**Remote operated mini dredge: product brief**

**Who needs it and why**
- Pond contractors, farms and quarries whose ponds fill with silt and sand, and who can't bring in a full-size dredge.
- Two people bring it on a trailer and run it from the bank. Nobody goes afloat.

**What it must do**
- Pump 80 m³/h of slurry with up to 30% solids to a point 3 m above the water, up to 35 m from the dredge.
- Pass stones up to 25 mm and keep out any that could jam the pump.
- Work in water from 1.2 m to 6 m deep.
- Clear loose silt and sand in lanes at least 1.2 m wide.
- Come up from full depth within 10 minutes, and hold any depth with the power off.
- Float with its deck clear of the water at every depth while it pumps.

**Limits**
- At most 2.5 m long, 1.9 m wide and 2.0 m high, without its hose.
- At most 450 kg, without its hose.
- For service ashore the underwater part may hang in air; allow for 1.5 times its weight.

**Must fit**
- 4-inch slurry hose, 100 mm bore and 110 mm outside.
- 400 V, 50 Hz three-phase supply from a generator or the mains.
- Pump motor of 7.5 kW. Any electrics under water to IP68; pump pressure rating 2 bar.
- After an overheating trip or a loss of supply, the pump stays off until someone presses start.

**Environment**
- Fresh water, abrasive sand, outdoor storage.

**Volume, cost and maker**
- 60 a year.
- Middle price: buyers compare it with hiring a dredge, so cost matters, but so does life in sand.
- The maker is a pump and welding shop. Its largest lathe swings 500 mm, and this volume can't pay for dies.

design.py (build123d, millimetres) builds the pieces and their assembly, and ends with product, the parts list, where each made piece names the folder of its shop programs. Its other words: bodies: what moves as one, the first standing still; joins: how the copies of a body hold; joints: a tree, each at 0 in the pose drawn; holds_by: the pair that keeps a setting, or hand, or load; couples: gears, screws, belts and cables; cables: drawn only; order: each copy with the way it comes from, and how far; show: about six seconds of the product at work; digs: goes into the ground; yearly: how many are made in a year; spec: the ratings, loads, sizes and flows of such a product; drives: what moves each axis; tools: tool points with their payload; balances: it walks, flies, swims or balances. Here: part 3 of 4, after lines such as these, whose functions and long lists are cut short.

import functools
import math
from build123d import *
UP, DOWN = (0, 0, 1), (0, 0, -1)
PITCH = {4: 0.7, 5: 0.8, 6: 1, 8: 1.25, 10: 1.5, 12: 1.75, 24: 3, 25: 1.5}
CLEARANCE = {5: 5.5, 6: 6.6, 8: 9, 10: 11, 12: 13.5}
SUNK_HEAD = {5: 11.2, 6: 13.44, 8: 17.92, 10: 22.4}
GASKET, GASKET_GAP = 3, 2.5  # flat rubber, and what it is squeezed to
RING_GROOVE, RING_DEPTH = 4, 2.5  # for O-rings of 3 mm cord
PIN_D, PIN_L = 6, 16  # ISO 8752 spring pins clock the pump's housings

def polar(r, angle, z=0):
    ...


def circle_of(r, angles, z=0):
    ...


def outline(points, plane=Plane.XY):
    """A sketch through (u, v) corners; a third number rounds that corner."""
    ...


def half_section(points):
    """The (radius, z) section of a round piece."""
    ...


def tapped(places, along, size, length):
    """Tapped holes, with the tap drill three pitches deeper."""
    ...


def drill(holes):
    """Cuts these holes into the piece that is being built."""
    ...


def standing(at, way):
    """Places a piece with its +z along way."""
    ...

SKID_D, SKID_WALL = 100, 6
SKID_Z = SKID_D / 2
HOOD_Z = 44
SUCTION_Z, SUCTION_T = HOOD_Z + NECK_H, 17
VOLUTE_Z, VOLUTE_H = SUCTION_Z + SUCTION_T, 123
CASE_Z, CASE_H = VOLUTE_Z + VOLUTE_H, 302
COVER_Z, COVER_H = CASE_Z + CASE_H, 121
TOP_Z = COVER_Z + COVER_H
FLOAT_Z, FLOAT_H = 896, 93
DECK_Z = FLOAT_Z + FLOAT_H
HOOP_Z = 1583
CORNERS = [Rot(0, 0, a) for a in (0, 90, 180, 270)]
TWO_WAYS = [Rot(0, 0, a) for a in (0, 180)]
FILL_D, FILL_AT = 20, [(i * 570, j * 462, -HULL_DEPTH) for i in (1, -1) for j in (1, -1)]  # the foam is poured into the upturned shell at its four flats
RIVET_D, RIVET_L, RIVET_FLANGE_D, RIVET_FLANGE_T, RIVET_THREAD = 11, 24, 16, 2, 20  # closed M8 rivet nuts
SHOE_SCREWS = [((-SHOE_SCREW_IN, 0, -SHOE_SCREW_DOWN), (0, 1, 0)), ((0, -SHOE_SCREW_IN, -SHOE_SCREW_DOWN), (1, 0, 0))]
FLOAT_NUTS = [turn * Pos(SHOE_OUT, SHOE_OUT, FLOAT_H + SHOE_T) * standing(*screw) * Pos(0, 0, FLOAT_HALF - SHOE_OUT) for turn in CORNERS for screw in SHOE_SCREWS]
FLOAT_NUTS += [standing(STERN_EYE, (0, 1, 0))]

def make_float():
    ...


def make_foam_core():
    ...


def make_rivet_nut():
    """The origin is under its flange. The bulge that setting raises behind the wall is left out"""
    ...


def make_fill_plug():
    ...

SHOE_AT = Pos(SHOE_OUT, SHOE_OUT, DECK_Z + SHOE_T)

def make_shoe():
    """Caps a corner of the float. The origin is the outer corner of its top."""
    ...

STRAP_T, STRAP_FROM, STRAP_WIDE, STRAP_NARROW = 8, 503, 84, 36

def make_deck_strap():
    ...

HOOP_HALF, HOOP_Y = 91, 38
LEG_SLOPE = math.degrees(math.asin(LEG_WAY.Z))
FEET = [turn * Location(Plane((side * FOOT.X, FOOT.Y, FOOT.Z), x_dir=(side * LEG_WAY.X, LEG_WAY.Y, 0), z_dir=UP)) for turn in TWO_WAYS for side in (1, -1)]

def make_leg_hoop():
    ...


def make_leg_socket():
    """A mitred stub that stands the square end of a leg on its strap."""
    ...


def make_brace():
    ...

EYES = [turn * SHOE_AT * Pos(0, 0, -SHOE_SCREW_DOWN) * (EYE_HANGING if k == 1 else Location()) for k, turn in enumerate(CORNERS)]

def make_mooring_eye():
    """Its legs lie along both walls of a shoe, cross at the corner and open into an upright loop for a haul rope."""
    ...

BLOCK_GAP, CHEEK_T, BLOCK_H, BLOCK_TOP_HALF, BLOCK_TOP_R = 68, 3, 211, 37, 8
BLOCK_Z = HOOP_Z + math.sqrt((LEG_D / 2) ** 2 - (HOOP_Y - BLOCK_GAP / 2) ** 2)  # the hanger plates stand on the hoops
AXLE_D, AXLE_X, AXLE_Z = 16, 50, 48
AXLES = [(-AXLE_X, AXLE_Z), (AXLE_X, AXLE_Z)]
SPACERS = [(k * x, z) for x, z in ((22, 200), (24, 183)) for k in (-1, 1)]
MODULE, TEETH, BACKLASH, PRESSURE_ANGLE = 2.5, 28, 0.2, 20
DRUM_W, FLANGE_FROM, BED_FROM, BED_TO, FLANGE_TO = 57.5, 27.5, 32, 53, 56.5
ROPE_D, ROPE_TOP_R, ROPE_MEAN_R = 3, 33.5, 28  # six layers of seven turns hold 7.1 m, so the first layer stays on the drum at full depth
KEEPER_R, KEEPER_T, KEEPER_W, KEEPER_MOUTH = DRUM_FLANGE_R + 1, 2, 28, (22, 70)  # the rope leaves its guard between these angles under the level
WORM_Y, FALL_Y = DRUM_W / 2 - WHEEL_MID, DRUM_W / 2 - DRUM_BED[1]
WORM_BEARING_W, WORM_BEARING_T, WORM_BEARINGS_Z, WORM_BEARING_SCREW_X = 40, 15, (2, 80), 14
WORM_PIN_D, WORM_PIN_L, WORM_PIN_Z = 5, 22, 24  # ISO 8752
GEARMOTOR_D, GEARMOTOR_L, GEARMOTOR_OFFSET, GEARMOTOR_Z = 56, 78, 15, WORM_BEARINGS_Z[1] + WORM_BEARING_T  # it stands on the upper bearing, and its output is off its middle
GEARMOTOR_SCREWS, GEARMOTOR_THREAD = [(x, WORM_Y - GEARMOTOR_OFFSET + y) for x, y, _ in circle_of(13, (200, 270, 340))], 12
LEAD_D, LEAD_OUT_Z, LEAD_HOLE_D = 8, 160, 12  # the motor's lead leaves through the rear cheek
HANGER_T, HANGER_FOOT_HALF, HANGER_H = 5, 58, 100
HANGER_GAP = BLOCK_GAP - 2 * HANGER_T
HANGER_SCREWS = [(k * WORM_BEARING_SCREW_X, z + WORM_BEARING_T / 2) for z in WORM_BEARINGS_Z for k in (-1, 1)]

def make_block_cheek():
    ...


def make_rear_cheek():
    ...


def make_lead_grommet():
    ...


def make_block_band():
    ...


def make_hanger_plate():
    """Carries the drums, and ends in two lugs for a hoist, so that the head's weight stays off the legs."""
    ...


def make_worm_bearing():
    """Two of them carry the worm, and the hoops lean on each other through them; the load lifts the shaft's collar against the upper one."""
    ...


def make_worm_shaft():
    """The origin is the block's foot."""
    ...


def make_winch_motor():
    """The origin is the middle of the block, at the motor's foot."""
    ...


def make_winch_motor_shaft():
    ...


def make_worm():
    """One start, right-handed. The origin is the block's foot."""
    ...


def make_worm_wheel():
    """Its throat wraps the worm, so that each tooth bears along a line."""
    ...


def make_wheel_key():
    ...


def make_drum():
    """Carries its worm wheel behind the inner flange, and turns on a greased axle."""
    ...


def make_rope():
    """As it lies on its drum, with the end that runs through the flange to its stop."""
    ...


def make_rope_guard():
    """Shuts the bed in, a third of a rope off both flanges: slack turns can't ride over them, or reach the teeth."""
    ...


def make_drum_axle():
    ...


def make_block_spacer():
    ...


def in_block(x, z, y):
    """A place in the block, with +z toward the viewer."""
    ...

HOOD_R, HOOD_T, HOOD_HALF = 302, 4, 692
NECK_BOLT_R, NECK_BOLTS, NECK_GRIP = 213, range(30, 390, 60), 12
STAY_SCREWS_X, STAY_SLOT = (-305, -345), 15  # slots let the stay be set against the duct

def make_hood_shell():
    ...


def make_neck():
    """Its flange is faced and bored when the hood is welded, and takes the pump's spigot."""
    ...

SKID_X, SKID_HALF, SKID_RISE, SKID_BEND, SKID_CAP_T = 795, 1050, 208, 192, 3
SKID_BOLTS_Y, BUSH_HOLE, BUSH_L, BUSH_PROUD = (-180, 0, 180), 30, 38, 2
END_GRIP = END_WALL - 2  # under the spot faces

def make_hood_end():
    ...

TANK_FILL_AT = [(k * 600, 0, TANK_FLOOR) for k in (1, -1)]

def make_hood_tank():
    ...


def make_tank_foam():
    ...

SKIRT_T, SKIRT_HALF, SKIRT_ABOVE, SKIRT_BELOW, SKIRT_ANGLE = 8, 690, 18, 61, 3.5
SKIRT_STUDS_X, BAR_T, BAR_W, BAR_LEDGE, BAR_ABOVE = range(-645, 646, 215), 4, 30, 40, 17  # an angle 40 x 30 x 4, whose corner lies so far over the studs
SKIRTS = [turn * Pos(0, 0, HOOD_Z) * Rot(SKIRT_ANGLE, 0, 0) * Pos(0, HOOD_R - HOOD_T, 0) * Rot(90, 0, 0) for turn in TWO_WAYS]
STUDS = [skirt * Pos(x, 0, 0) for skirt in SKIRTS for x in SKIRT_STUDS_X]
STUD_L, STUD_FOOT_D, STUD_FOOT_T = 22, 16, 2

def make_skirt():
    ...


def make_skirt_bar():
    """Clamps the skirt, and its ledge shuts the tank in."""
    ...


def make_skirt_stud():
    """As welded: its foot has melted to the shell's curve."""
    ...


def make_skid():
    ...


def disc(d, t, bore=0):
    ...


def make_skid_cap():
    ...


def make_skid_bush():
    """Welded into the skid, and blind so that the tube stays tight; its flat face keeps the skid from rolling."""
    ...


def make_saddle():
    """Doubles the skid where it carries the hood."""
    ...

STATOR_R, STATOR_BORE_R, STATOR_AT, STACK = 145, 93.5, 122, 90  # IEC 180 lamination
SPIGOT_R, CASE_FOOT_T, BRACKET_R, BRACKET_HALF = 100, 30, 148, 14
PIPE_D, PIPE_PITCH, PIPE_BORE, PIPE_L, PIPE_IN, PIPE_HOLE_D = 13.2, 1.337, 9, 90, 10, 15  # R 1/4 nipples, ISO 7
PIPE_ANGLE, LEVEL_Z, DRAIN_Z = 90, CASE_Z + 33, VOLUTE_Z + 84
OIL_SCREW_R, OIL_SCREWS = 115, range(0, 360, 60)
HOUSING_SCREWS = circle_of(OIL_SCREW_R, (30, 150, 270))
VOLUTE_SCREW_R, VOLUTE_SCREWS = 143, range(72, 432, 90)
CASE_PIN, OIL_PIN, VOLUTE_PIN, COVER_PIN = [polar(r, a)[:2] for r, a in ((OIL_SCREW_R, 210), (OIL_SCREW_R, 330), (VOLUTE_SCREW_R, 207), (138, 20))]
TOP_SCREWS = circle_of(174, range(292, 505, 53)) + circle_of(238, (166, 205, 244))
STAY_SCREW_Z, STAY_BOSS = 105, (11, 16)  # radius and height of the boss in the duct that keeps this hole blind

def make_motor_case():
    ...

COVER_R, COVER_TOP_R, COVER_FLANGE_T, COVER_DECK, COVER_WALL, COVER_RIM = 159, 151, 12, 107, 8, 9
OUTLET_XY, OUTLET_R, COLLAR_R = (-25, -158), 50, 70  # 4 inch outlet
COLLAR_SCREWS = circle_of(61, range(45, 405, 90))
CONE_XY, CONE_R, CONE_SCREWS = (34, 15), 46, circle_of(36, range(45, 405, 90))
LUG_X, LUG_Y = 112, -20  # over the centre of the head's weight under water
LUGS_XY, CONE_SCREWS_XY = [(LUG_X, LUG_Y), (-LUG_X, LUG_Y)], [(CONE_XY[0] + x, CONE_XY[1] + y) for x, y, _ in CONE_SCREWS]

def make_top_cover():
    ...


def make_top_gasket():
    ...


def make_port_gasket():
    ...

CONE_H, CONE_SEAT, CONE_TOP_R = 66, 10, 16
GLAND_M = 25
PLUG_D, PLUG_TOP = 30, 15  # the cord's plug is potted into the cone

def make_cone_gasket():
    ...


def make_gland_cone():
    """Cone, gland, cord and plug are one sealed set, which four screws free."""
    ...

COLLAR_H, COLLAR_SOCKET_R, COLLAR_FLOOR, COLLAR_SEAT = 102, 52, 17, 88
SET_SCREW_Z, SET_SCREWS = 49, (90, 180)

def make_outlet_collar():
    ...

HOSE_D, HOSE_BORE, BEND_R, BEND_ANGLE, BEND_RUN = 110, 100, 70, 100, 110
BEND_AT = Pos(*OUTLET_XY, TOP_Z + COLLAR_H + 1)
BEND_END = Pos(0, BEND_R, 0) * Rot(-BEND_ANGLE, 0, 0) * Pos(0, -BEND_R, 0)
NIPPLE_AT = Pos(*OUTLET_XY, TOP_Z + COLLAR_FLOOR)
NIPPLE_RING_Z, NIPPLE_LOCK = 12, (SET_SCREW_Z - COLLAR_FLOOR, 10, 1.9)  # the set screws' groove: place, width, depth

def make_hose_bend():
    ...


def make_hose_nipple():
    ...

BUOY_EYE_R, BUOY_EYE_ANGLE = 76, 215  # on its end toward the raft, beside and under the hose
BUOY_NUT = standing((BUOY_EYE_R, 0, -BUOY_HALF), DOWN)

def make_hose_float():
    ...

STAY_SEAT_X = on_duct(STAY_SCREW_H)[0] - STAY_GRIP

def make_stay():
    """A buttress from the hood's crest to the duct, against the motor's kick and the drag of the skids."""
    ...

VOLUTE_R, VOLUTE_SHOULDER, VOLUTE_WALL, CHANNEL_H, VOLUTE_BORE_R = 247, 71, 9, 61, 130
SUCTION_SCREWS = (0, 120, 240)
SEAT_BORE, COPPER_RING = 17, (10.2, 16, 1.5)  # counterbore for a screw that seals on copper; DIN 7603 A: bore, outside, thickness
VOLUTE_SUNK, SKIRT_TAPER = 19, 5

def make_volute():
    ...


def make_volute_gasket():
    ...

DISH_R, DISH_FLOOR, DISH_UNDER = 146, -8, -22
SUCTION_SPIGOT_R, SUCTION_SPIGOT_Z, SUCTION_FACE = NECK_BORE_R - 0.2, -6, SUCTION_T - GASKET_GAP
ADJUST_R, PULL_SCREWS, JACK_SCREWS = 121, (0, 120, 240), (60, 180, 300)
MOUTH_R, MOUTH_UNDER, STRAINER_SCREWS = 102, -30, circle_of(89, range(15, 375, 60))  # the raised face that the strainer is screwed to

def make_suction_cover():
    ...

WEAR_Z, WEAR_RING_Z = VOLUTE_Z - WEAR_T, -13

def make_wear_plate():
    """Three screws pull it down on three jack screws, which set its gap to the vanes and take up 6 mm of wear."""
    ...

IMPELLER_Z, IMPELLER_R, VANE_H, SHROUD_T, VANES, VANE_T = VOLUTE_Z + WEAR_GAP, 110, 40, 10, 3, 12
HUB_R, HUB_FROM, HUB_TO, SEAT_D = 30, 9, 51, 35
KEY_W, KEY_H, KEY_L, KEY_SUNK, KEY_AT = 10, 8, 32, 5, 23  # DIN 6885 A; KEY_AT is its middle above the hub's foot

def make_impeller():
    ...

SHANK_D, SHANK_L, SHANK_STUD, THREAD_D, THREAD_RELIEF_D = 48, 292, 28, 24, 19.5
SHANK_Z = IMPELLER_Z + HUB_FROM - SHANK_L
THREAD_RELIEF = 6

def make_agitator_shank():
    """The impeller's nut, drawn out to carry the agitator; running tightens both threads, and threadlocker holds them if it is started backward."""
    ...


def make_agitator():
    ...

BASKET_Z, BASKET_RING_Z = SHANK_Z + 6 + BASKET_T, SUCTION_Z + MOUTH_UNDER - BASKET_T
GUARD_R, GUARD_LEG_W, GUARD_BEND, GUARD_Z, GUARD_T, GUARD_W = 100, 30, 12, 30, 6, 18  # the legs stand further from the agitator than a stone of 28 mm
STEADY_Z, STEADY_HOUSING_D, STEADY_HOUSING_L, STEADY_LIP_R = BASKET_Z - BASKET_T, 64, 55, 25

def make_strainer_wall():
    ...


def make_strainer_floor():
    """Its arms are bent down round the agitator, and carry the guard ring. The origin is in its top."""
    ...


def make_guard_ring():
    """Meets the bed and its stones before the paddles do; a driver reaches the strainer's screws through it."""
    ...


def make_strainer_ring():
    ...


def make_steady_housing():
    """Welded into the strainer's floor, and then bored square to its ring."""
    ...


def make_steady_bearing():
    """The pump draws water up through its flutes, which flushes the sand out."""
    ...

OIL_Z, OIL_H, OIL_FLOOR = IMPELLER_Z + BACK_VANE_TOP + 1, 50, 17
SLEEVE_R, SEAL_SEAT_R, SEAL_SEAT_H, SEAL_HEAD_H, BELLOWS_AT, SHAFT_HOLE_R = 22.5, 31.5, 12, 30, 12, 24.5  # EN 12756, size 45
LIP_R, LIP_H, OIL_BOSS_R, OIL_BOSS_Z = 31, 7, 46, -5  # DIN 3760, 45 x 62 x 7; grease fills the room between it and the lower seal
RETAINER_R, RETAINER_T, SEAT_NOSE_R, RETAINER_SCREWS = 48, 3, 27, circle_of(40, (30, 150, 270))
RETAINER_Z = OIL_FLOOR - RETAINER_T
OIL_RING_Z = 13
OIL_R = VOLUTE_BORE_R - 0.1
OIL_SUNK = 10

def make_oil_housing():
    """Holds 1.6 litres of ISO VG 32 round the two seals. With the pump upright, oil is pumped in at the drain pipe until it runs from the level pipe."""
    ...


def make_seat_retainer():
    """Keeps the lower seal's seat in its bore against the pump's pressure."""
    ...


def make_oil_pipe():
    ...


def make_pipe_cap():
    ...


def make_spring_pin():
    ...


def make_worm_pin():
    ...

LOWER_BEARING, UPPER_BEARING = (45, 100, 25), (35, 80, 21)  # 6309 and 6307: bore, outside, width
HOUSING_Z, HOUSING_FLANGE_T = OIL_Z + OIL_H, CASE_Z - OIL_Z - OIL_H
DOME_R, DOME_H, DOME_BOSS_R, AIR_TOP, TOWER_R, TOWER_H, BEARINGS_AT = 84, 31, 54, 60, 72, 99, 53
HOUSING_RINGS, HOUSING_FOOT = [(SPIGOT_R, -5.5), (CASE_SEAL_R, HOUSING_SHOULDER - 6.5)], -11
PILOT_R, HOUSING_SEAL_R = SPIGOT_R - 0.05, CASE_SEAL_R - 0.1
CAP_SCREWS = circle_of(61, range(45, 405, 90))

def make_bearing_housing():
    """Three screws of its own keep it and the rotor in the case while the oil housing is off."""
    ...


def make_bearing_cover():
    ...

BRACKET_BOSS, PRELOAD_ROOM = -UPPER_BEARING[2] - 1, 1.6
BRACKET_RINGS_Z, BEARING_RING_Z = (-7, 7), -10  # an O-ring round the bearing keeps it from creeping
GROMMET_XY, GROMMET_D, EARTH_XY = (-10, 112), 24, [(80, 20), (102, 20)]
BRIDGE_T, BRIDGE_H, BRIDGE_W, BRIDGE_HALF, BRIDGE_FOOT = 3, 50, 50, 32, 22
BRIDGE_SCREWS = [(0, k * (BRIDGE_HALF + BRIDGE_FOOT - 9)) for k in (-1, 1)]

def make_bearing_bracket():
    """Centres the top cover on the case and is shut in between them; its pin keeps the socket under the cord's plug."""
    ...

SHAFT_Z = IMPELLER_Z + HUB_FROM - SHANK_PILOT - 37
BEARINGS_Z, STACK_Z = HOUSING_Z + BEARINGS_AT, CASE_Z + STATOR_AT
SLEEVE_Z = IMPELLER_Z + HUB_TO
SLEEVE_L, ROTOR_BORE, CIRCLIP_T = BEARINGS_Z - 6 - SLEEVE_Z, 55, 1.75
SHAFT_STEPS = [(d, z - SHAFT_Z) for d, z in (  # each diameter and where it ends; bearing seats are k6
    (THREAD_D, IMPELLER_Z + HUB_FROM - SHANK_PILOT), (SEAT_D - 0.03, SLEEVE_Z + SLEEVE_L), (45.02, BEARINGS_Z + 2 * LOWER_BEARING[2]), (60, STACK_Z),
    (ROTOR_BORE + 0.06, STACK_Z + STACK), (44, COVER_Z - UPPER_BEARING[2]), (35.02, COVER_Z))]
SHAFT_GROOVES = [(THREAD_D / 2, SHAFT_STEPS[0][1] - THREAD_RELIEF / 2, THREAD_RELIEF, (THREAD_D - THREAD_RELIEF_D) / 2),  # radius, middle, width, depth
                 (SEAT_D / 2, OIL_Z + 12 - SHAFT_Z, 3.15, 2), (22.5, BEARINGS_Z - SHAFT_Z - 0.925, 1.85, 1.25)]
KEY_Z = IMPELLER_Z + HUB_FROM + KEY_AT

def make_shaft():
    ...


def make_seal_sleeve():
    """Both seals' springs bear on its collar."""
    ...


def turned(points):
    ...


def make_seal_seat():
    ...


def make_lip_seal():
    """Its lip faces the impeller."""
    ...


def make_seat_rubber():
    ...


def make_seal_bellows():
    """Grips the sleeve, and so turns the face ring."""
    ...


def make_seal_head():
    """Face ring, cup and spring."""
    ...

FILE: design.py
def bearing_ring(bearing, outer):
    """The balls and seals are drawn with the outer ring."""
    bore, outside, w = bearing
    split_r = bore / 2 + (outside - bore) * 0.15
    if not outer:
        return turned([(bore / 2 + 1, 0), (split_r, 0), (split_r, w), (bore / 2 + 1, w), (bore / 2, w - 1), (bore / 2, 1)])
    r, ring = outside / 2, outside / 2 - (outside - bore) * 0.13
    return turned([(split_r + 0.05, 1), (ring, 1), (ring, 0), (r - 1, 0), (r, 1), (r, w - 1), (r - 1, w), (ring, w), (ring, w - 1), (split_r + 0.05, w - 1)])


def make_preload_spring():
    """Stands 2.3 high when it is free, and presses the upper bearing's outer ring down."""
    return turned([(27.75, PRELOAD_ROOM - 0.8), (39.75, -0.2), (39.75, 0.6), (27.75, PRELOAD_ROOM)])


def make_circlip():
    with BuildPart() as piece:
        add(disc(52, CIRCLIP_T, 42.5))
        Box(40, 5, 10, align=(Align.MIN, Align.CENTER, Align.CENTER), mode=Mode.SUBTRACT)
    return piece.part


def make_key():
    with BuildPart() as piece:
        with BuildSketch(Plane.YZ):
            SlotOverall(KEY_L, KEY_W, rotation=90)
        extrude(amount=KEY_H)
    return piece.part


WINDING_H, STATOR_SHRINK = 50, 0.1


def make_stator():
    a, b, r = STATOR_BORE_R + 4, STATOR_R - 12, STATOR_R + STATOR_SHRINK / 2
    return turned([(STATOR_BORE_R, 0), (a, 0), (a, -WINDING_H, 12), (b, -WINDING_H, 12), (b, 0), (r, 0), (r, STACK), (b, STACK),
                   (b, STACK + WINDING_H, 12), (a, STACK + WINDING_H, 12), (a, STACK), (STATOR_BORE_R, STACK)])


def make_rotor():
    r = STATOR_BORE_R - 0.5
    return turned([(ROTOR_BORE / 2, 0), (66, 0), (68, -14), (88, -14), (90, 0), (r, 0), (r, STACK), (90, STACK), (88, STACK + 14), (68, STACK + 14), (66, STACK), (ROTOR_BORE / 2, STACK)])


def make_thermal_switch():
    with BuildPart() as piece:
        Box(18, 9, 5, align=(Align.CENTER, Align.CENTER, Align.MIN))
    return piece.part


SOCKET_FLANGE_T, SOCKET_UP, SOCKET_DOWN, PLUG_IN, PLUG_KEY = 3, 28, 16, 18, 4
SOCKET_SCREWS = circle_of(26, range(45, 405, 90))
SOCKET_Z = COVER_Z + BRACKET_HALF + BRIDGE_H
POLES = circle_of(7, range(0, 360, 60))  # earth, U, V, W and two pilots
BRIDGE_HOLES = tapped([(x, y, BRIDGE_H) for x, y, _ in SOCKET_SCREWS], DOWN, 5, BRIDGE_T + 2)


def make_socket_bridge():
    """Holds the socket up under the cone."""
    t, half, tip = BRIDGE_T, BRIDGE_HALF, BRIDGE_HALF + BRIDGE_FOOT
    right = [(half - t, BRIDGE_H - t, t), (half - t, 0, 2 * t), (tip, 0), (tip, t), (half, t, t), (half, BRIDGE_H, 2 * t)]
    with BuildPart() as piece:
        extrude(outline(right + [(-p[0], *p[1:]) for p in right[::-1]], Plane.YZ), BRIDGE_W / 2, both=True)
        Hole(PLUG_D / 2 + 1)
        with Locations(*BRIDGE_SCREWS):
            Hole(CLEARANCE[5] / 2)
        drill(BRIDGE_HOLES)
    return piece.part


def make_motor_socket():
    r, floor = PLUG_D / 2, SOCKET_UP - PLUG_IN
    with BuildPart() as piece:
        revolve(half_section([(0, -SOCKET_DOWN), (r, -SOCKET_DOWN), (r, 0), (r + 4, 0), (r + 4, SOCKET_UP), (r + 2, SOCKET_UP), (r + 0.2, SOCKET_UP - 3), (r + 0.2, floor), (0, floor)]), Axis.Z)
        with BuildSketch():
            RectangleRounded(BRIDGE_W - 2, BRIDGE_W - 2, 4)
            with Locations(*SOCKET_SCREWS):
                Circle(CLEARANCE[5] / 2, mode=Mode.SUBTRACT)
        extrude(amount=SOCKET_FLANGE_T)
        with Locations((r, 0, floor)):
            Box(3, PLUG_KEY - 0.4, PLUG_IN - 4, align=(Align.CENTER, Align.CENTER, Align.MIN))
        with Locations(*[(x, y, -SOCKET_DOWN) for x, y, _ in POLES]):
            Hole(2, 6)
    return piece.part


PLUG_Z = SOCKET_Z + SOCKET_UP - PLUG_IN + 0.5
PLUG_L = TOP_Z + PLUG_TOP - PLUG_Z


def make_cord_plug():
    with BuildPart() as piece:
        Cylinder(PLUG_D / 2 - 0.05, PLUG_L, align=(Align.CENTER, Align.CENTER, Align.MIN))
        chamfer(piece.edges().sort_by(Axis.Z)[0], 1)
        with Locations((PLUG_D / 2, 0, 0)):
            Box(4, PLUG_KEY, 2 * PLUG_IN, mode=Mode.SUBTRACT)
        with Locations(*[(x, y, PLUG_L) for x, y, _ in POLES]):
            Hole(2, 6)
    return piece.part


def make_potting():
    """Resin round the bared cores and the sheath's end: it anchors them, and stops water that creeps along a cut sheath."""
    height = CONE_H - GLAND_STUD - PLUG_TOP
    with BuildPart() as piece:
        add(disc(GLAND_M - PITCH[GLAND_M] - 0.1, height))
        with Locations((0, 0, height)):
            Hole((CORD_D + 1) / 2, SHEATH_POTTED)
        with Locations(*POLES):
            Hole(1.6)
    return piece.part


def make_grommet():
    return turned([(9, -12), (14, -12), (14, -10), (GROMMET_D / 2, -10), (GROMMET_D / 2, 0), (14, 0), (14, 2), (9, 2)])


def make_earth_lug():
    with BuildPart() as piece:
        add(disc(12, 1, 6.4))
        with Locations((0, 5, 0)):
            Box(5, 14, 1, align=(Align.CENTER, Align.MIN, Align.MIN))
        with Locations((0, 16, 0)):
            Box(6, 6, 6, align=(Align.CENTER, Align.CENTER, Align.MIN))
    return piece.part


CORD_D, GLAND_H, GLAND_STUD, BOOT_H, YOKE_L, SHEATH_POTTED = 16, 27, 10, 12, 46, 10
SHEATH_Z = CONE_H - GLAND_STUD - SHEATH_POTTED


def make_gland():
    """Over its seal a yoke with two screws clamps the sheath, and takes the cord's pull."""
    with BuildPart() as piece:
        revolve(half_section([(0, -GLAND_STUD), (GLAND_M / 2, -GLAND_STUD), (GLAND_M / 2, 0), (14.5, 0), (14.5, GLAND_H - 5), (11, GLAND_H), (0, GLAND_H)]), Axis.Z)
        with BuildSketch():
            RegularPolygon(15, 6, major_radius=False)
        extrude(amount=7)
        with BuildSketch(Plane.XZ):
            with Locations((0, GLAND_H - 11)):
                SlotOverall(YOKE_L, 11)
        extrude(amount=5, both=True)
        with Locations(*[(k * (YOKE_L / 2 - 5), -2, GLAND_H - 11) for k in (-1, 1)]):
            Cylinder(3.5, 12, rotation=(90, 0, 0))
        Hole(CORD_D / 2)
    return piece.part


def make_cord_boot():
    return turned([(CORD_D / 2, 0), (11, 0), (9.5, BOOT_H), (CORD_D / 2, BOOT_H)])


def make_cord_end():
    """The length of the cord that the gland squeezes and the resin holds."""
    return disc(CORD_D + 1, CONE_H + GLAND_H - SHEATH_Z)


# ---------------------------------------------------------------- chain
# Each fall is a length of 6 x 18 chain from an eye bolt on the pump up to the eye of its drum's rope.
WIRE, LINK_PITCH, LINK_INSIDE, LINKS = 6, 18, 7.6, 29
EYE_BOLT_RING, EYE_BOLT_WIRE, EYE_BOLT_CENTRE = 21, 12, 26  # DIN 580 M12
COUPLER_L, COUPLER_W, COUPLER_WIRE = 44, 16, 7  # the connecting links, which a load pin opens
ROPE_EYE_L, FERRULE_D, FERRULE_L = 20, 9, 22
CHAIN_Z = TOP_Z + EYE_BOLT_CENTRE + EYE_BOLT_RING - EYE_BOLT_WIRE / 2 - 0.15
FALL_X, DRUM_Z = AXLE_X + ROPE_TOP_R, BLOCK_Z + AXLE_Z
FALL_LEAN = math.degrees(math.atan2(LUG_X - FALL_X, DRUM_Z - CHAIN_Z - COUPLER_L))
FALL_SWAY = math.degrees(math.atan2(LUG_Y - FALL_Y, DRUM_Z - CHAIN_Z))
FALLS = [Pos(0, LUG_Y, CHAIN_Z) * Rot(FALL_SWAY, 0, 0) * turn * Pos(LUG_X, 0, 0) for turn in TWO_WAYS]


@functools.cache
def oval(length, width, wire):
    """A closed link in the XZ plane, with these inside sizes; its inner end is at z = 0."""
    r = (width + wire) / 2
    with BuildPart() as link:
        for z, way in ((width / 2, 1), (length - width / 2, -1)):
            with BuildSketch(Plane.XY.offset(z)):
                with Locations((r, 0)):
                    RegularPolygon(wire / 2, 8)
            revolve(axis=Axis((0, 0, z), (0, way, 0)), revolution_arc=180)
        with BuildSketch(Plane.XY.offset(width / 2)):
            with Locations((r, 0), (-r, 0)):
                RegularPolygon(wire / 2, 8)
        extrude(amount=length - width)
    return link.part


def link_place(k):
    """Where a fall's link stands; each is turned square to the last."""
    return Pos(0, 0, COUPLER_L - 0.3) * Rot(0, -FALL_LEAN, 0) * Pos(0, 0, k * (LINK_PITCH - 0.1)) * Rot(0, 0, 90 * (k % 2))


def make_chain_fall():
    return Compound([oval(COUPLER_L, COUPLER_W, COUPLER_WIRE).rotate(Axis.Z, 90), *[link_place(k) * oval(LINK_PITCH, LINK_INSIDE, WIRE) for k in range(LINKS)]])


def make_rope_eye():
    """A thimble, and the line's splice round it."""
    with BuildPart() as piece:
        add(oval(ROPE_EYE_L, LINK_INSIDE + 1, WIRE))
        with Locations((0, 0, ROPE_EYE_L + 2)):
            Cylinder(FERRULE_D / 2, FERRULE_L, align=(Align.CENTER, Align.CENTER, Align.MIN))
    return piece.part


def eye_bolt(size):
    k = size / 12
    with BuildPart() as piece:
        with Locations(Pos(0, 0, k * EYE_BOLT_CENTRE) * Rot(90, 0, 0)):
            Torus(k * EYE_BOLT_RING, k * EYE_BOLT_WIRE / 2)
        split(bisect_by=Plane.XY.offset(2 * k), keep=Keep.TOP)
        revolve(half_section([(k * r, k * z) for r, z in ((0, -20), (6, -20), (6, 0), (15, 0), (15, 5), (10, 9), (0, 9))]), Axis.Z)
    return piece.part


def make_eye_bolt():
    return eye_bolt(12)


def make_lanyard_eye():
    return eye_bolt(LANYARD_EYE)


# ---------------------------------------------------------------- standard parts
SOCKET_HEAD = {5: (8.5, 4), 6: (10, 5), 8: (13, 6), 10: (16, 8), 12: (18, 10)}  # head and key
HEXAGON = {8: (13, 6.8)}  # a nut's flats and height
WASHER = {8: (8.4, 16, 1.6), 12: (13, 24, 2.5)}
WAVE_WASHER = (6.4, 12, 0.5)


def screw(size, length, head, key, key_depth):
    """A shank toward -z under the (radius, z) outline of its head, with a hexagon socket."""
    r = size / 2
    with BuildPart() as piece:
        revolve(half_section([(0, -length), (r - 0.6, -length), (r, 0.6 - length), *head, (0, head[-1][1])]), Axis.Z)
        if key:
            with BuildSketch(Plane.XY.offset(head[-1][1])):
                RegularPolygon(key / 2, 6, major_radius=False)
            extrude(amount=-key_depth, mode=Mode.SUBTRACT)
    return piece.part


def socket_screw(size, length):
    d, key = SOCKET_HEAD[size]
    return screw(size, length, [(size / 2, 0), (d / 2, 0), (d / 2, 0.9 * size), (d / 2 - 0.1 * size, size)], key, 0.55 * size)


def sunk_screw(size, length):
    r = SUNK_HEAD[size] / 2
    return screw(size, length, [(size / 2, size / 2 - r), (r, 0)], {5: 3, 6: 4, 8: 5, 10: 6}[size], 0.44 * size)


def button_screw(size, length):
    dome = [(0.5, 0), (0.875, 0), (0.875, 0.085), (0.79, 0.225), (0.61, 0.41), (0.39, 0.55)]  # in diameters
    return screw(size, length, [(size * r, size * z) for r, z in dome], {6: 4, 8: 5}[size], 0.33 * size)


def set_screw(size, length):
    return screw(size, length, [(size / 2, 0)], size / 2, 0.6 * size)


def hexagon(size, height):
    flats = HEXAGON[size][0]
    with BuildPart() as piece:
        with BuildSketch():
            RegularPolygon(flats / 2, 6, major_radius=False)
        extrude(amount=height)
        revolve(half_section([(0, 0), (flats / 2, 0), (flats * 0.6, 1), (flats * 0.6, height - 1), (flats / 2, height), (0, height)]), Axis.Z, mode=Mode.INTERSECT)
    return piece.part


def nut(size, insert=False):
    height = HEXAGON[size][1]
    with BuildPart() as piece:
        add(hexagon(size, height))
        if insert:
            revolve(half_section([(0, height), (6.1, height), (5.2, height + 2.4), (0, height + 2.4)]), Axis.Z)
        Hole(size / 2)
    return piece.part


def washer(bore, d, t):
    return disc(d, t, bore)


def o_ring(bore, cord=3):
    with BuildPart() as piece:
        Torus((bore + cord) / 2, cord / 2)
    return piece.part


# ---------------------------------------------------------------- hose and cord
HOSE_FROM = BEND_AT * BEND_END * Pos(0, 0, BEND_RUN)
HOSE_WAY = tuple(HOSE_FROM.z_axis.direction)
HOSE_LINE = [  # on the water, from the notch toward the bank
    (5, 470, 1010), (35, 700, 1003), (115, 1150, 993), (150, 1510, 990), (210, 1860, 988), (280, 2110, 986), (285, 2380, 985),
    (268, 2700, 985), (268, 3030, 985), (270, 3360, 985), (275, 3770, 985), (292, 4210, 985), (305, 4720, 985)]
BUOY_AT = HOSE_LINE[8]
BUOY_PLACE = Location(Plane(BUOY_AT, x_dir=Vector(polar(1, BUOY_EYE_ANGLE)).rotate(Axis.X, 90), z_dir=(0, 1, 0)))
LANYARD_D, LANYARD_LOOP, LANYARD_EYE = 5, (30, 11), 8  # the cord, the inside of its loops, and the eye bolts' thread
LANYARD_NUTS = [Pos(0, 0, FLOAT_Z) * FLOAT_NUTS[-1], BUOY_PLACE * BUOY_NUT]
LANYARD_EYES = [Location(Plane(nut.position, x_dir=(1, 0, 0), z_dir=nut.z_axis.direction)) * Pos(0, 0, RIVET_FLANGE_T) for nut in LANYARD_NUTS]
LANYARD_FROM, LANYARD_TO = [(eye * Pos(0, 0, EYE_BOLT_CENTRE * LANYARD_EYE / 12)).position for eye in LANYARD_EYES]
LANYARD_IN = (EYE_BOLT_RING - EYE_BOLT_WIRE / 2) * LANYARD_EYE / 12 - 0.3  # from the middle of an eye to where the loop bears
LANYARD_L = (LANYARD_TO - LANYARD_FROM).length - 2 * LANYARD_IN
LANYARD_AT = Location(Plane(LANYARD_FROM, x_dir=(LANYARD_TO - LANYARD_FROM).cross(Vector(1, 0, 0)), z_dir=LANYARD_TO - LANYARD_FROM)) * Pos(0, 0, LANYARD_IN)

def make_lanyard():
    """Drawn taut, with a loop spliced round each eye."""
    length = LANYARD_LOOP[0]
    with BuildPart() as piece:
        with Locations((0, 0, 0), (0, 0, LANYARD_L - length)):
            add(oval(*LANYARD_LOOP, LANYARD_D))
        with Locations((0, 0, LANYARD_L / 2)):
            Cylinder(LANYARD_D / 2 - 0.5, LANYARD_L - 2 * length - LANYARD_D)
    return piece.part


if __name__ == "__main__":
    at_z = lambda z: Pos(0, 0, z)
    from_below = lambda places, z: [Pos(x, y, z) * Rot(180, 0, 0) for x, y, *_ in places]
    from_above = lambda places, z: [Pos(x, y, z) for x, y, *_ in places]
    squeezed = (GASKET - GASKET_GAP) / 2
    sides = [turn * Pos(SKID_X, 0, SKID_Z) for turn in TWO_WAYS]
    skid_bolts = [side * standing((-SKID_D / 2 - BUSH_PROUD - END_GRIP, y, 0), (-1, 0, 0)) for side in sides for y in SKID_BOLTS_Y]
    cheek_faces = [turn * in_block(0, 0, -BLOCK_GAP / 2) for turn in TWO_WAYS]
    cone_at, collar_at = Pos(*CONE_XY, TOP_Z), Pos(*OUTLET_XY, TOP_Z)
    pipes = [standing(polar(r - PIPE_IN, PIPE_ANGLE, z), polar(1, PIPE_ANGLE)) for r, z in ((PILOT_R, LEVEL_Z), (OIL_R, DRAIN_Z))]
    pins = [Pos(*xy, z - PIN_L / 2) for xy, z in ((CASE_PIN, CASE_Z), (OIL_PIN, HOUSING_Z), (VOLUTE_PIN, CASE_Z), (COVER_PIN, COVER_Z + BRACKET_HALF))]
    hangers = [turn * in_block(0, 0, HANGER_GAP / 2) * Rot(0, 180, 0) for turn in TWO_WAYS]
    drums = [in_block(x, z, DRUM_W / 2) * Rot(0, 0, turn) for (x, z), turn in zip(AXLES, (0, 180 / TEETH))]
    guards = [in_block(x, z, KEEPER_W - HANGER_GAP / 2) * Rot(0, 0, turn) for (x, z), turn in zip(AXLES, (180 + KEEPER_MOUTH[1], -KEEPER_MOUTH[0]))]
    worm_at = Pos(0, WORM_Y, BLOCK_Z)
    strainer_seats = from_below(STRAINER_SCREWS, BASKET_RING_Z)
    deck = COVER_Z + BRACKET_HALF
    seal_faces = [at_z(OIL_Z + OIL_FLOOR), at_z(HOUSING_Z + DOME_H) * Rot(180, 0, 0)]
    lower_bearings = [at_z(BEARINGS_Z + k * LOWER_BEARING[2]) for k in (0, 1)]
    upper_bearing = at_z(COVER_Z - UPPER_BEARING[2])
    stay_feet = from_below([(x, 0) for x in STAY_SCREWS_X], HOOD_Z + HOOD_R - HOOD_T - 0.1)
    stay_top = standing((STAY_SEAT_X, 0, CASE_Z + STAY_SCREW_Z), (-1, 0, 0))
    pull_seats = from_below(circle_of(ADJUST_R, PULL_SCREWS), SUCTION_Z + DISH_UNDER)
    volute_seats = from_below(circle_of(VOLUTE_SCREW_R, VOLUTE_SCREWS), VOLUTE_Z + CHANNEL_H + VOLUTE_SUNK)
    oil_seats = from_below(circle_of(OIL_SCREW_R, OIL_SCREWS), OIL_Z + OIL_SUNK)
    cap_seats = from_below(CAP_SCREWS, HOUSING_Z + DOME_H)

    def copies(places, piece):
        return [place * piece for place in places]

    def over(places, ring):
        """The same places, on top of a washer."""
        return [place * at_z(ring[2]) for place in places]

    assembly = Compound(children=[
        at_z(FLOAT_Z) * make_float(),  # Float-1
        at_z(FLOAT_Z) * make_foam_core(),  # Foam core-1
        *copies([Pos(x, y, level + z) for level, places in ((FLOAT_Z, FILL_AT), (HOOD_Z, TANK_FILL_AT)) for x, y, z in places], make_fill_plug()),  # Fill plug
        *copies([at_z(FLOAT_Z) * nut for nut in FLOAT_NUTS[:-1]] + LANYARD_NUTS, make_rivet_nut()),  # Rivet nut
        *copies([turn * SHOE_AT for turn in CORNERS], make_shoe()),  # Shoe
        *copies([turn * Rot(0, 0, 45) * Pos(STRAP_FROM, 0, DECK_Z) for turn in CORNERS], make_deck_strap()),  # Deck strap
        *copies([turn * Pos(0, HOOP_Y, HOOP_Z) for turn in TWO_WAYS], make_leg_hoop()),  # Leg hoop
        *copies([foot * Rot(0, 90 - LEG_SLOPE, 0) for foot in FEET], make_leg_socket()),  # Leg socket
        *copies(FEET, make_brace()),  # Brace
        *copies(EYES, make_mooring_eye()),  # Mooring eye
        *copies([turn * SHOE_AT * standing(*hole) for turn in CORNERS for hole in SHOE_SCREWS], button_screw(8, 20)),  # Shoe screw
        *copies(hangers, make_hanger_plate()),  # Hanger plate
        *copies([at_z(BLOCK_Z + z) for z in WORM_BEARINGS_Z], make_worm_bearing()),  # Worm bearing
        *copies([hanger * Pos(x, z, HANGER_T) for hanger in hangers for x, z in HANGER_SCREWS], sunk_screw(6, 16)),  # Hanger screw
        worm_at * make_worm_shaft(),  # Worm shaft-1
        worm_at * make_worm(),  # Worm-1
        worm_at * standing((-WORM_PIN_L / 2, 0, WORM_PIN_Z), (1, 0, 0)) * make_worm_pin(),  # Worm pin-1
        at_z(BLOCK_Z + GEARMOTOR_Z) * make_winch_motor(),  # Winch motor-1
        worm_at * at_z(GEARMOTOR_Z) * make_winch_motor_shaft(),  # Winch motor shaft-1
        *copies(from_below(GEARMOTOR_SCREWS, BLOCK_Z + WORM_BEARINGS_Z[1]), sunk_screw(5, 25)),  # Winch motor screw
        *copies([in_block(x, z, BLOCK_GAP / 2) for x, z in AXLES], make_drum_axle()),  # Drum axle
        *copies(drums, make_drum()),  # Drum
        *copies(drums, make_worm_wheel()),  # Worm wheel
        *copies(drums, make_wheel_key()),  # Wheel key
        *copies(drums, make_rope()),  # Rope
        *copies(guards, make_rope_guard()),  # Rope guard
        cheek_faces[0] * make_block_cheek(),  # Block cheek-1
        cheek_faces[1] * make_rear_cheek(),  # Rear cheek-1
        cheek_faces[1] * Pos(0, LEAD_OUT_Z) * make_lead_grommet(),  # Lead grommet-1
        in_block(0, 0, BLOCK_GAP / 2) * make_block_band(),  # Block band-1
        *copies([in_block(x, z, BLOCK_GAP / 2) for x, z in SPACERS], make_block_spacer()),  # Block spacer
        *copies([face * Pos(x, z, CHEEK_T) for face in cheek_faces for x, z in AXLES], button_screw(8, 16)),  # Axle screw
        *copies([face * Pos(x, z, CHEEK_T) for face in cheek_faces for x, z in SPACERS], button_screw(6, 12)),  # Spacer screw
        BUOY_PLACE * make_hose_float(),  # Hose float-1
        *copies(LANYARD_EYES, make_lanyard_eye()),  # Lanyard eye
        LANYARD_AT * make_lanyard(),  # Lanyard-1
        at_z(HOOD_Z) * make_hood_shell(),  # Hood shell-1
        at_z(HOOD_Z) * make_neck(),  # Neck-1
        *copies([turn * Pos(HOOD_HALF, 0, HOOD_Z) * Plane.YZ.location for turn in TWO_WAYS], make_hood_end()),  # Hood end
        at_z(HOOD_Z) * make_hood_tank(),  # Hood tank-1
        at_z(HOOD_Z) * make_tank_foam(),  # Tank foam-1
        *copies(STUDS, make_skirt_stud()),  # Skirt stud
        *copies(SKIRTS, make_skirt()),  # Skirt
        *copies([skirt * Pos(0, BAR_ABOVE, SKIRT_T - 1) * Rot(0, 0, 180) for skirt in SKIRTS], make_skirt_bar()),  # Skirt bar
        *copies([stud * at_z(SKIRT_T - 1 + BAR_T) for stud in STUDS], nut(8, True)),  # Skirt nut
        *copies(sides, make_skid()),  # Skid
        *copies([side * Pos(0, y, SKID_RISE) for side in sides for y in (-SKID_HALF, SKID_HALF)], make_skid_cap()),  # Skid cap
        *copies([side * standing((-BUSH_PROUD - SKID_D / 2, y, 0), (1, 0, 0)) for side in sides for y in SKID_BOLTS_Y], make_skid_bush()),  # Skid bush
        *copies(sides, make_saddle()),  # Saddle
        *copies(skid_bolts, washer(*WASHER[12])),  # Skid washer
        *copies(over(skid_bolts, WASHER[12]), socket_screw(12, 30)),  # Skid bolt
        at_z(HOOD_Z + HOOD_R) * make_stay(),  # Stay-1
        *copies([*stay_feet, stay_top], washer(*WASHER[8])),  # Stay washer
        *copies(over(stay_feet, WASHER[8]), socket_screw(8, 20)),  # Stay foot screw
        stay_top * at_z(WASHER[8][2]) * socket_screw(8, 25),  # Stay top screw-1
        *copies(from_below(circle_of(NECK_BOLT_R, NECK_BOLTS), SUCTION_Z - NECK_GRIP), socket_screw(12, 50)),  # Neck bolt
        at_z(SUCTION_Z) * make_suction_cover(),  # Suction cover-1
        *copies(from_below(circle_of(NECK_BOLT_R, SUCTION_SCREWS), SUCTION_Z), sunk_screw(10, 35)),  # Suction screw
        at_z(WEAR_Z) * make_wear_plate(),  # Wear plate-1
        at_z(WEAR_Z + WEAR_RING_Z) * o_ring(155),  # Throat O-ring-1
        *copies(over(pull_seats, WASHER[8]), socket_screw(8, 30)),  # Pull screw
        *copies(from_below(circle_of(ADJUST_R, JACK_SCREWS), WEAR_Z - 30), set_screw(8, 30)),  # Jack screw
        *copies(from_below(circle_of(ADJUST_R, JACK_SCREWS), SUCTION_Z + DISH_UNDER), nut(8)),  # Jack nut
        at_z(BASKET_RING_Z) * make_strainer_ring(),  # Strainer ring-1
        at_z(BASKET_Z) * make_strainer_wall(),  # Strainer wall-1
        at_z(BASKET_Z) * make_strainer_floor(),  # Strainer floor-1
        at_z(GUARD_Z) * make_guard_ring(),  # Guard ring-1
        at_z(STEADY_Z) * make_steady_housing(),  # Steady housing-1
        at_z(STEADY_Z) * make_steady_bearing(),  # Steady bearing-1
        *copies(strainer_seats, washer(*WASHER[8])),  # Strainer washer
        *copies(over(strainer_seats, WASHER[8]), socket_screw(8, 20)),  # Strainer screw
        at_z(SUCTION_Z + SUCTION_FACE - squeezed) * make_volute_gasket(),  # Volute gasket-1
        at_z(VOLUTE_Z) * make_volute(),  # Volute-1
        *copies(volute_seats, washer(*COPPER_RING)),  # Sealing ring
        *copies(over(volute_seats, COPPER_RING), socket_screw(10, 60)),  # Volute screw
        at_z(CASE_Z - squeezed) * make_port_gasket(),  # Port gasket-1
        at_z(OIL_Z) * make_oil_housing(),  # Oil housing-1
        at_z(OIL_Z + OIL_RING_Z) * o_ring(255),  # Volute O-ring-1
        *copies(over(oil_seats, WASHER[8]), socket_screw(8, 70)),  # Oil housing screw
        at_z(OIL_Z + OIL_BOSS_Z) * make_lip_seal(),  # Lip seal-1
        at_z(OIL_Z + RETAINER_Z) * make_seat_retainer(),  # Seat retainer-1
        *copies(from_above(RETAINER_SCREWS, OIL_Z + OIL_FLOOR), socket_screw(5, 10)),  # Retainer screw
        *copies(pipes, make_oil_pipe()),  # Oil pipe
        *copies([pipe * at_z(PIPE_L - PIPE_IN) for pipe in pipes], make_pipe_cap()),  # Pipe cap
        *copies(pins, make_spring_pin()),  # Spring pin
        at_z(HOUSING_Z) * make_bearing_housing(),  # Bearing housing-1
        *copies(from_below(HOUSING_SCREWS, HOUSING_Z), sunk_screw(8, 25)),  # Housing screw
        at_z(HOUSING_Z + HOUSING_RINGS[0][1]) * o_ring(195),  # Housing O-ring-1
        at_z(HOUSING_Z + HOUSING_RINGS[1][1]) * o_ring(189),  # Case O-ring-1
        at_z(HOUSING_Z + TOWER_H) * make_bearing_cover(),  # Bearing cover-1
        *copies(cap_seats + oil_seats + pull_seats, washer(*WASHER[8])),  # Sealing washer
        *copies(over(cap_seats, WASHER[8]), socket_screw(8, 80)),  # Bearing cover screw
        *copies([face * at_z(-SEAL_SEAT_H) for face in seal_faces], make_seal_seat()),  # Seal seat
        *copies(seal_faces, make_seal_head()),  # Seal head
        *copies([face * at_z(-SEAL_SEAT_H) for face in seal_faces], make_seat_rubber()),  # Seat rubber
        *copies([face * at_z(BELLOWS_AT) for face in seal_faces], make_seal_bellows()),  # Seal bellows
        at_z(SLEEVE_Z) * make_seal_sleeve(),  # Seal sleeve-1
        at_z(SHAFT_Z + SHAFT_GROOVES[1][1]) * o_ring(31, 2.5),  # Sleeve O-ring-1
        *copies(lower_bearings, bearing_ring(LOWER_BEARING, False)),  # Lower bearing inner
        *copies(lower_bearings, bearing_ring(LOWER_BEARING, True)),  # Lower bearing outer
        upper_bearing * bearing_ring(UPPER_BEARING, False),  # Upper bearing inner-1
        upper_bearing * bearing_ring(UPPER_BEARING, True),  # Upper bearing outer-1
        at_z(COVER_Z + BEARING_RING_Z) * o_ring(79),  # Bearing O-ring-1
        at_z(COVER_Z) * make_preload_spring(),  # Preload spring-1
        at_z(BEARINGS_Z - CIRCLIP_T - 0.05) * make_circlip(),  # Circlip-1
        at_z(SHAFT_Z) * make_shaft(),  # Shaft-1
        at_z(STACK_Z) * make_rotor(),  # Rotor-1
        Pos(SEAT_D / 2 - KEY_SUNK, 0, KEY_Z) * make_key(),  # Key-1
        at_z(IMPELLER_Z) * make_impeller(),  # Impeller-1
        at_z(SHANK_Z) * make_agitator_shank(),  # Agitator shank-1
        at_z(SHANK_Z) * make_agitator(),  # Agitator-1
        at_z(CASE_Z) * make_motor_case(),  # Motor case-1
        at_z(STACK_Z) * make_stator(),  # Stator-1
        Pos(-45, 106, STACK_Z + STACK + WINDING_H) * make_thermal_switch(),  # Thermal switch-1
        at_z(COVER_Z) * make_bearing_bracket(),  # Bearing bracket-1
        *copies([at_z(COVER_Z + z) for z in BRACKET_RINGS_Z], o_ring(291)),  # Bracket O-ring
        Pos(*GROMMET_XY, deck) * make_grommet(),  # Grommet-1
        Pos(*CONE_XY, deck) * make_socket_bridge(),  # Socket bridge-1
        Pos(*CONE_XY, SOCKET_Z) * make_motor_socket(),  # Motor socket-1
        *copies([Pos(*CONE_XY, 0) * place for place in from_above(BRIDGE_SCREWS, deck + BRIDGE_T) + from_above(SOCKET_SCREWS, SOCKET_Z + SOCKET_FLANGE_T)], socket_screw(5, 10)),  # Bridge screw
        *copies(from_above(EARTH_XY, deck), make_earth_lug()),  # Earth lug
        *copies(from_above(EARTH_XY, deck + 1), washer(*WAVE_WASHER)),  # Earth washer
        *copies(from_above(EARTH_XY, deck + 1 + WAVE_WASHER[2]), socket_screw(6, 10)),  # Earth screw
        at_z(COVER_Z - GASKET_GAP - squeezed) * make_top_gasket(),  # Top gasket-1
        at_z(COVER_Z) * make_top_cover(),  # Top cover-1
        *copies(from_above(TOP_SCREWS, COVER_Z + COVER_FLANGE_T), socket_screw(8, 25)),  # Cover screw
        cone_at * at_z(-squeezed) * make_cone_gasket(),  # Cone gasket-1
        cone_at * make_gland_cone(),  # Gland cone-1
        *copies([cone_at * place for place in from_above(CONE_SCREWS, CONE_SEAT)], socket_screw(6, 20)),  # Cone screw
        cone_at * at_z(CONE_H) * make_gland(),  # Gland-1
        cone_at * at_z(CONE_H + GLAND_H) * make_cord_boot(),  # Cord boot-1
        cone_at * at_z(SHEATH_Z) * make_cord_end(),  # Cord end-1
        cone_at * at_z(PLUG_TOP) * make_potting(),  # Potting-1
        Pos(*CONE_XY, PLUG_Z) * make_cord_plug(),  # Cord plug-1
        collar_at * at_z(RING_DEPTH / 2) * o_ring(104),  # Collar O-ring-1
        collar_at * make_outlet_collar(),  # Outlet collar-1
        *copies([collar_at * place for place in from_above(COLLAR_SCREWS, COLLAR_SEAT)], socket_screw(8, 100)),  # Collar screw
        *copies([collar_at * standing(polar(COLLAR_SOCKET_R - NIPPLE_LOCK[2] + 20, a, SET_SCREW_Z), polar(1, a)) for a in SET_SCREWS], set_screw(8, 20)),  # Nipple screw
        BEND_AT * make_hose_bend(),  # Hose bend-1
        NIPPLE_AT * make_hose_nipple(),  # Hose nipple-1
        NIPPLE_AT * at_z(NIPPLE_RING_Z) * o_ring(99),  # Nipple O-ring-1
        *copies(from_above(LUGS_XY, TOP_Z), make_eye_bolt()),  # Eye bolt
        *copies(FALLS, make_chain_fall()),  # Chain fall
        *copies([fall * link_place(LINKS) for fall in FALLS], make_rope_eye()),  # Rope eye
    ])

# ---------------------------------------------------------------- product
RED, BRIGHT, GREY, DARK = "#c8171e paint", "zinc steel", "#757678 paint", "#3c3d3f paint"
STEEL, STAINLESS, IRON, SEAL_RUBBER = "mild steel S235", "stainless steel 304", "ductile iron", "rubber NBR"
CAST_ALUMINIUM, BAR_ALUMINIUM, SHEET_ALUMINIUM, HOSE_GREY = "aluminium A356", "aluminium 6061-T6", "aluminium 5052-H32", "#6d6e70 rubber"
WEAR_ALLOY = "alloy steel 42CrMo4"
MADE = {
    "Float": ("HDPE", "#c41217 plastic"), "Hose float": ("HDPE", "#ec7a30 plastic"), "Hood tank": ("HDPE", "#c41217 plastic"),
    **dict.fromkeys(("Shoe", "Hanger plate", "Rope guard", "Skirt bar", "Socket bridge"), (STEEL, BRIGHT)),
    **dict.fromkeys(("Deck strap", "Leg hoop", "Leg socket", "Brace", "Mooring eye"), ("structural steel S355", BRIGHT)),
    **dict.fromkeys(("Block cheek", "Rear cheek"), (STEEL, GREY)), "Block band": (STEEL, DARK), **dict.fromkeys(("Drum", "Worm bearing"), ("phosphor bronze", "bronze")),
    **dict.fromkeys(("Drum axle", "Block spacer", "Saddle", "Strainer ring", "Strainer wall", "Strainer floor", "Guard ring", "Steady housing", "Seat retainer"), (STAINLESS, "stainless steel")),
    **dict.fromkeys(("Skid", "Skid cap", "Skid bush"), (STEEL, RED)), "Volute": (IRON, RED),
    "Hood shell": (SHEET_ALUMINIUM, RED), "Gland cone": (BAR_ALUMINIUM, RED), "Bearing cover": (BAR_ALUMINIUM, "aluminium"),
    **dict.fromkeys(("Neck", "Hood end", "Stay", "Motor case", "Top cover"), (CAST_ALUMINIUM, RED)),
    **dict.fromkeys(("Oil housing", "Bearing housing", "Bearing bracket"), (CAST_ALUMINIUM, "aluminium")),
    **dict.fromkeys(("Impeller", "Wear plate", "Agitator"), (WEAR_ALLOY, "cast iron")),
    "Suction cover": (CAST_ALUMINIUM, DARK), "Outlet collar": (BAR_ALUMINIUM, "#5e6062 paint"),
    **dict.fromkeys(("Shaft", "Seal sleeve", "Agitator shank", "Worm shaft"), ("stainless steel 420", "stainless steel")),
    "Skirt": ("rubber NR", "black rubber"),
    **dict.fromkeys(("Volute gasket", "Port gasket", "Top gasket", "Cone gasket"), (SEAL_RUBBER, "black rubber")),
}
FASTENERS = {  # A2-70; each screw without a locking nut is set in medium threadlocker, which seals the holes that run through
    "Shoe screw": "ISO7380 M8x20", "Axle screw": "ISO7380 M8x16", "Spacer screw": "ISO7380 M6x12", "Skirt nut": "ISO7040 M8",
    "Skid washer": "ISO7089 M12", "Skid bolt": "ISO4762 M12x30", "Stay foot screw": "ISO4762 M8x20", "Stay top screw": "ISO4762 M8x25", "Stay washer": "ISO7089 M8",
    "Hanger screw": "ISO10642 M6x16", "Housing screw": "ISO10642 M8x25", "Retainer screw": "ISO4762 M5x10", "Earth washer": "DIN137 M6",
    "Neck bolt": "ISO4762 M12x50", "Suction screw": "ISO10642 M10x35", "Pull screw": "ISO4762 M8x30", "Jack screw": "ISO4026 M8x30", "Jack nut": "ISO4032 M8",
    "Strainer screw": "ISO4762 M8x20", "Strainer washer": "ISO7089 M8", "Volute screw": "ISO4762 M10x60", "Oil housing screw": "ISO4762 M8x70",
    "Bearing cover screw": "ISO4762 M8x80", "Bridge screw": "ISO4762 M5x10", "Earth screw": "ISO4762 M6x10", "Cover screw": "ISO4762 M8x25", "Cone screw": "ISO4762 M6x20",
    "Collar screw": "ISO4762 M8x100", "Nipple screw": "ISO4026 M8x20", "Winch motor screw": "ISO10642 M5x25",
}
O_RINGS = {"Throat O-ring": "155x3", "Volute O-ring": "255x3", "Housing O-ring": "195x3", "Sleeve O-ring": "31x2.5", "Bracket O-ring": "291x3", "Nipple O-ring": "99x3",
           "Bearing O-ring": "79x3", "Collar O-ring": "104x3", "Case O-ring": "189x3"}
MOTOR = "frameless three-phase cage motor 400 V 7.5 kW 1450 rpm, class H, with earth lead"
SEAL = "mechanical seal 45 x 63 (EN 12756 seat), working length 30, carbide faces, with spring"
GLAND = "cable gland M25 x 1.5 for 11 to 17 mm, IP68, with O-ring, strain relief clamp and bend relief"
GEARMOTOR = "brushless geared motor 48 V 150 W, 56 mm, 28 : 1, stall 20 N m, rated 10 N m at 125 rpm, Hall sensors, IP67, 8 mm hexagon output"
HOSE = "4 inch slurry hose 100 x 110, 2.5 bar, with a moulded bend and a bonded nipple at one end"
CONNECTOR = "keyed round motor connector, 3 + PE + 2 poles, 630 V 30 A, earth first"


def bought(name, material, finish, grams, **more):
    return dict(bought=name, material=material, finish=finish, grams=grams, **more)


def thread(male, d, z0, z1):
    return {"male": male, "d": d, "pitch": PIPE_PITCH if d == PIPE_D else PITCH[d], "from": [0, 0, z0], "to": [0, 0, z1]}


pieces = {name: {"folder": name.lower().replace(" ", "_"), "material": material, "finish": finish} for name, (material, finish) in MADE.items()}
pieces |= {name: {"bought": size, "material": STAINLESS, "finish": "stainless steel"} for name, size in FASTENERS.items()}
pieces |= {name: {"bought": "ORING " + size, "material": SEAL_RUBBER, "finish": "black rubber"} for name, size in O_RINGS.items()}
pieces |= {
    "Sealing ring": bought("sealing washer DIN 7603 A 10 x 16 x 1.5", "copper", "copper", 1.6),
    "Sealing washer": {"bought": "ISO7089 M8", "material": "copper", "finish": "copper"},
    "Skirt stud": bought("flanged weld stud M8 x 20, AlMg3", SHEET_ALUMINIUM, RED, 4, threads=[thread(True, 8, STUD_L, STUD_FOOT_T)]),
    "Foam core": bought("two-part polyurethane resin for rigid closed-cell foam, 32 kg/m3", "rigid polyurethane", "white foam", 3400),
    "Tank foam": bought("two-part polyurethane resin for rigid closed-cell foam, 48 kg/m3", "rigid polyurethane", "white foam", 6800),
    "Rivet nut": bought("closed blind rivet nut M8, large flange, sealed", STAINLESS, "stainless steel", 11, threads=[thread(False, 8, RIVET_FLANGE_T, -RIVET_THREAD)]),
    "Lanyard eye": bought("eye bolt DIN 580 M8, A4", "stainless steel 316", "stainless steel", 55, threads=[thread(True, LANYARD_EYE, 0, -13)]),
    "Lanyard": bought("braided nylon cord 5 mm, spliced at both ends", "PA6", HOSE_GREY, 35),
    "Winch motor": bought(GEARMOTOR, BAR_ALUMINIUM, "black paint", 850, threads=[{"male": False, "d": 5, "pitch": PITCH[5], "from": [x, y, 0], "to": [x, y, GEARMOTOR_THREAD]} for x, y in GEARMOTOR_SCREWS]),
    "Winch motor shaft": bought(GEARMOTOR, "stainless steel 420", "stainless steel", 15),
    "Lead grommet": bought("grommet 12 x 3, bore 8", "rubber EPDM", "black rubber", 1),
    "Fill plug": bought("spin-weld plug 20 mm", "HDPE", "#c41217 plastic", 3),
    "Stator": bought(MOTOR, "electrical steel M400-50A", "copper", 32000),
    "Rotor": bought(MOTOR, "electrical steel M400-50A", "steel", 17500),
    "Thermal switch": bought("winding thermostat 150 C, normally closed, 250 V 2.5 A", "PBT-GF30", "white plastic", 3),
    "Motor socket": bought(CONNECTOR + ": flange socket", "PA6-GF30 V0", "black plastic", 60),
    "Cord plug": bought(CONNECTOR + ": plug insert", "PA6-GF30 V0", "black plastic", 70),
    "Potting": bought("polyurethane cable casting resin", "TPU", "black plastic", 18),

    "Earth lug": bought("ring terminal M6, 2.5 mm2", "copper", "tin", 2),
    "Grommet": bought("grommet 24 x 10, bore 18", SEAL_RUBBER, "black rubber", 5),
    "Gland": bought(GLAND, STAINLESS, RED, 85, threads=[thread(True, GLAND_M, 0, -GLAND_STUD)]),
    "Cord boot": bought(GLAND, "rubber EPDM", "#f08030 plastic", 3),
    "Cord end": bought("rubber-sheathed cord 4G2.5 + 2 x 1, 16 mm", "rubber CR", HOSE_GREY, 19),
    "Seal seat": bought(SEAL, "silicon carbide", "dark grey plastic", 50),
    "Seal head": bought(SEAL, "stainless steel 316", "stainless steel", 150),
    "Seat rubber": bought(SEAL, SEAL_RUBBER, "black rubber", 6),
    "Seal bellows": bought(SEAL, SEAL_RUBBER, "black rubber", 8),
    "Lower bearing inner": bought("ball bearing 6309-2RS, 45 x 100 x 25", "bearing steel 100Cr6", "steel", 270),
    "Lower bearing outer": bought("ball bearing 6309-2RS, 45 x 100 x 25", "bearing steel 100Cr6", "steel", 570),
    "Upper bearing inner": bought("ball bearing 6307-2RS, 35 x 80 x 21", "bearing steel 100Cr6", "steel", 150),
    "Upper bearing outer": bought("ball bearing 6307-2RS, 35 x 80 x 21", "bearing steel 100Cr6", "steel", 310),
    "Preload spring": bought("disc spring for ball bearings 79.5 x 55.5 x 0.8, free height 2.3", "spring steel", "blackened steel", 16, flexible=True),
    "Circlip": bought("circlip DIN 471 45 x 1.75", "spring steel", "blackened steel", 8, flexible=True),
    "Key": bought("parallel key DIN 6885 A 10 x 8 x 32, A4", "stainless steel 316", "stainless steel", 19),
    "Lip seal": bought("rotary shaft seal DIN 3760 45 x 62 x 7, for 5 bar, stainless spring", SEAL_RUBBER, "black rubber", 15),
    "Oil pipe": bought("barrel nipple R 1/4 x 90", "stainless steel 316", "stainless steel", 50, threads=[thread(True, PIPE_D, 0, PIPE_IN + 2), thread(True, PIPE_D, PIPE_L, PIPE_L - PIPE_IN - 2)]),
    "Pipe cap": bought("hexagon cap Rp 1/4", "stainless steel 316", "stainless steel", 17, threads=[thread(False, PIPE_D, 0, PIPE_IN + 2)]),
    "Spring pin": bought("slotted spring pin ISO 8752 6 x 16", "stainless spring steel 301", "stainless steel", 2),
    "Worm": bought("bored worm, module 2.5, one start, right hand, pitch diameter 30, bore 16, case-hardened and ground", "case-hardening steel 16MnCr5", "steel", 175),
    "Worm wheel": bought("throated worm wheel, module 2.5, 28 teeth, for 50 mm centres, CuSn12Ni, bore 30 H7 with keyway", "phosphor bronze", "bronze", 590),
    "Worm pin": bought("slotted spring pin ISO 8752 5 x 22", "stainless spring steel 301", "stainless steel", 2),
    "Wheel key": bought("parallel key DIN 6885 B 8 x 7 x 18, A4", "stainless steel 316", "stainless steel", 8),
    "Steady bearing": bought("water-lubricated fluted rubber bearing 40 x 55 x 50, in a bronze shell", SEAL_RUBBER, "black rubber", 220),
    "Hose bend": bought(HOSE, "rubber NR", HOSE_GREY, 500),
    "Hose nipple": bought(HOSE, BAR_ALUMINIUM, "aluminium", 340),
    "Eye bolt": bought("eye bolt DIN 580 M12", "steel C45", RED, 160, threads=[thread(True, 12, 0, -20)]),
    "Chain fall": bought("short link chain 6 x 18, grade 80, galvanised, with connecting link", "alloy steel 42CrMo4", BRIGHT, 500),
    "Rope": bought("braided HMPE line 3 mm, 12 kN, at least 10.5 kN spliced, 7.2 m", "HDPE", "light grey plastic", 40),
    "Rope eye": bought("thimble for 3 mm line, spliced in", "stainless steel 316", "stainless steel", 12),
}
pieces["Suction cover"]["threads"] = [{"male": False, "d": 8, "pitch": 1.25, "from": [x, y, DISH_UNDER], "to": [x, y, DISH_FLOOR]} for x, y, _ in circle_of(ADJUST_R, JACK_SCREWS)]
pieces["Shoe screw"]["finish"] = "blackened steel"
pieces["Axle screw"]["finish"] = pieces["Spacer screw"]["finish"] = "#66676a paint"
pieces["Cone screw"]["finish"] = pieces["Stay top screw"]["finish"] = pieces["Stay washer"]["finish"] = RED
pieces["Shaft"]["threads"] = [thread(True, THREAD_D, 0, SHAFT_STEPS[0][1] - THREAD_RELIEF)]
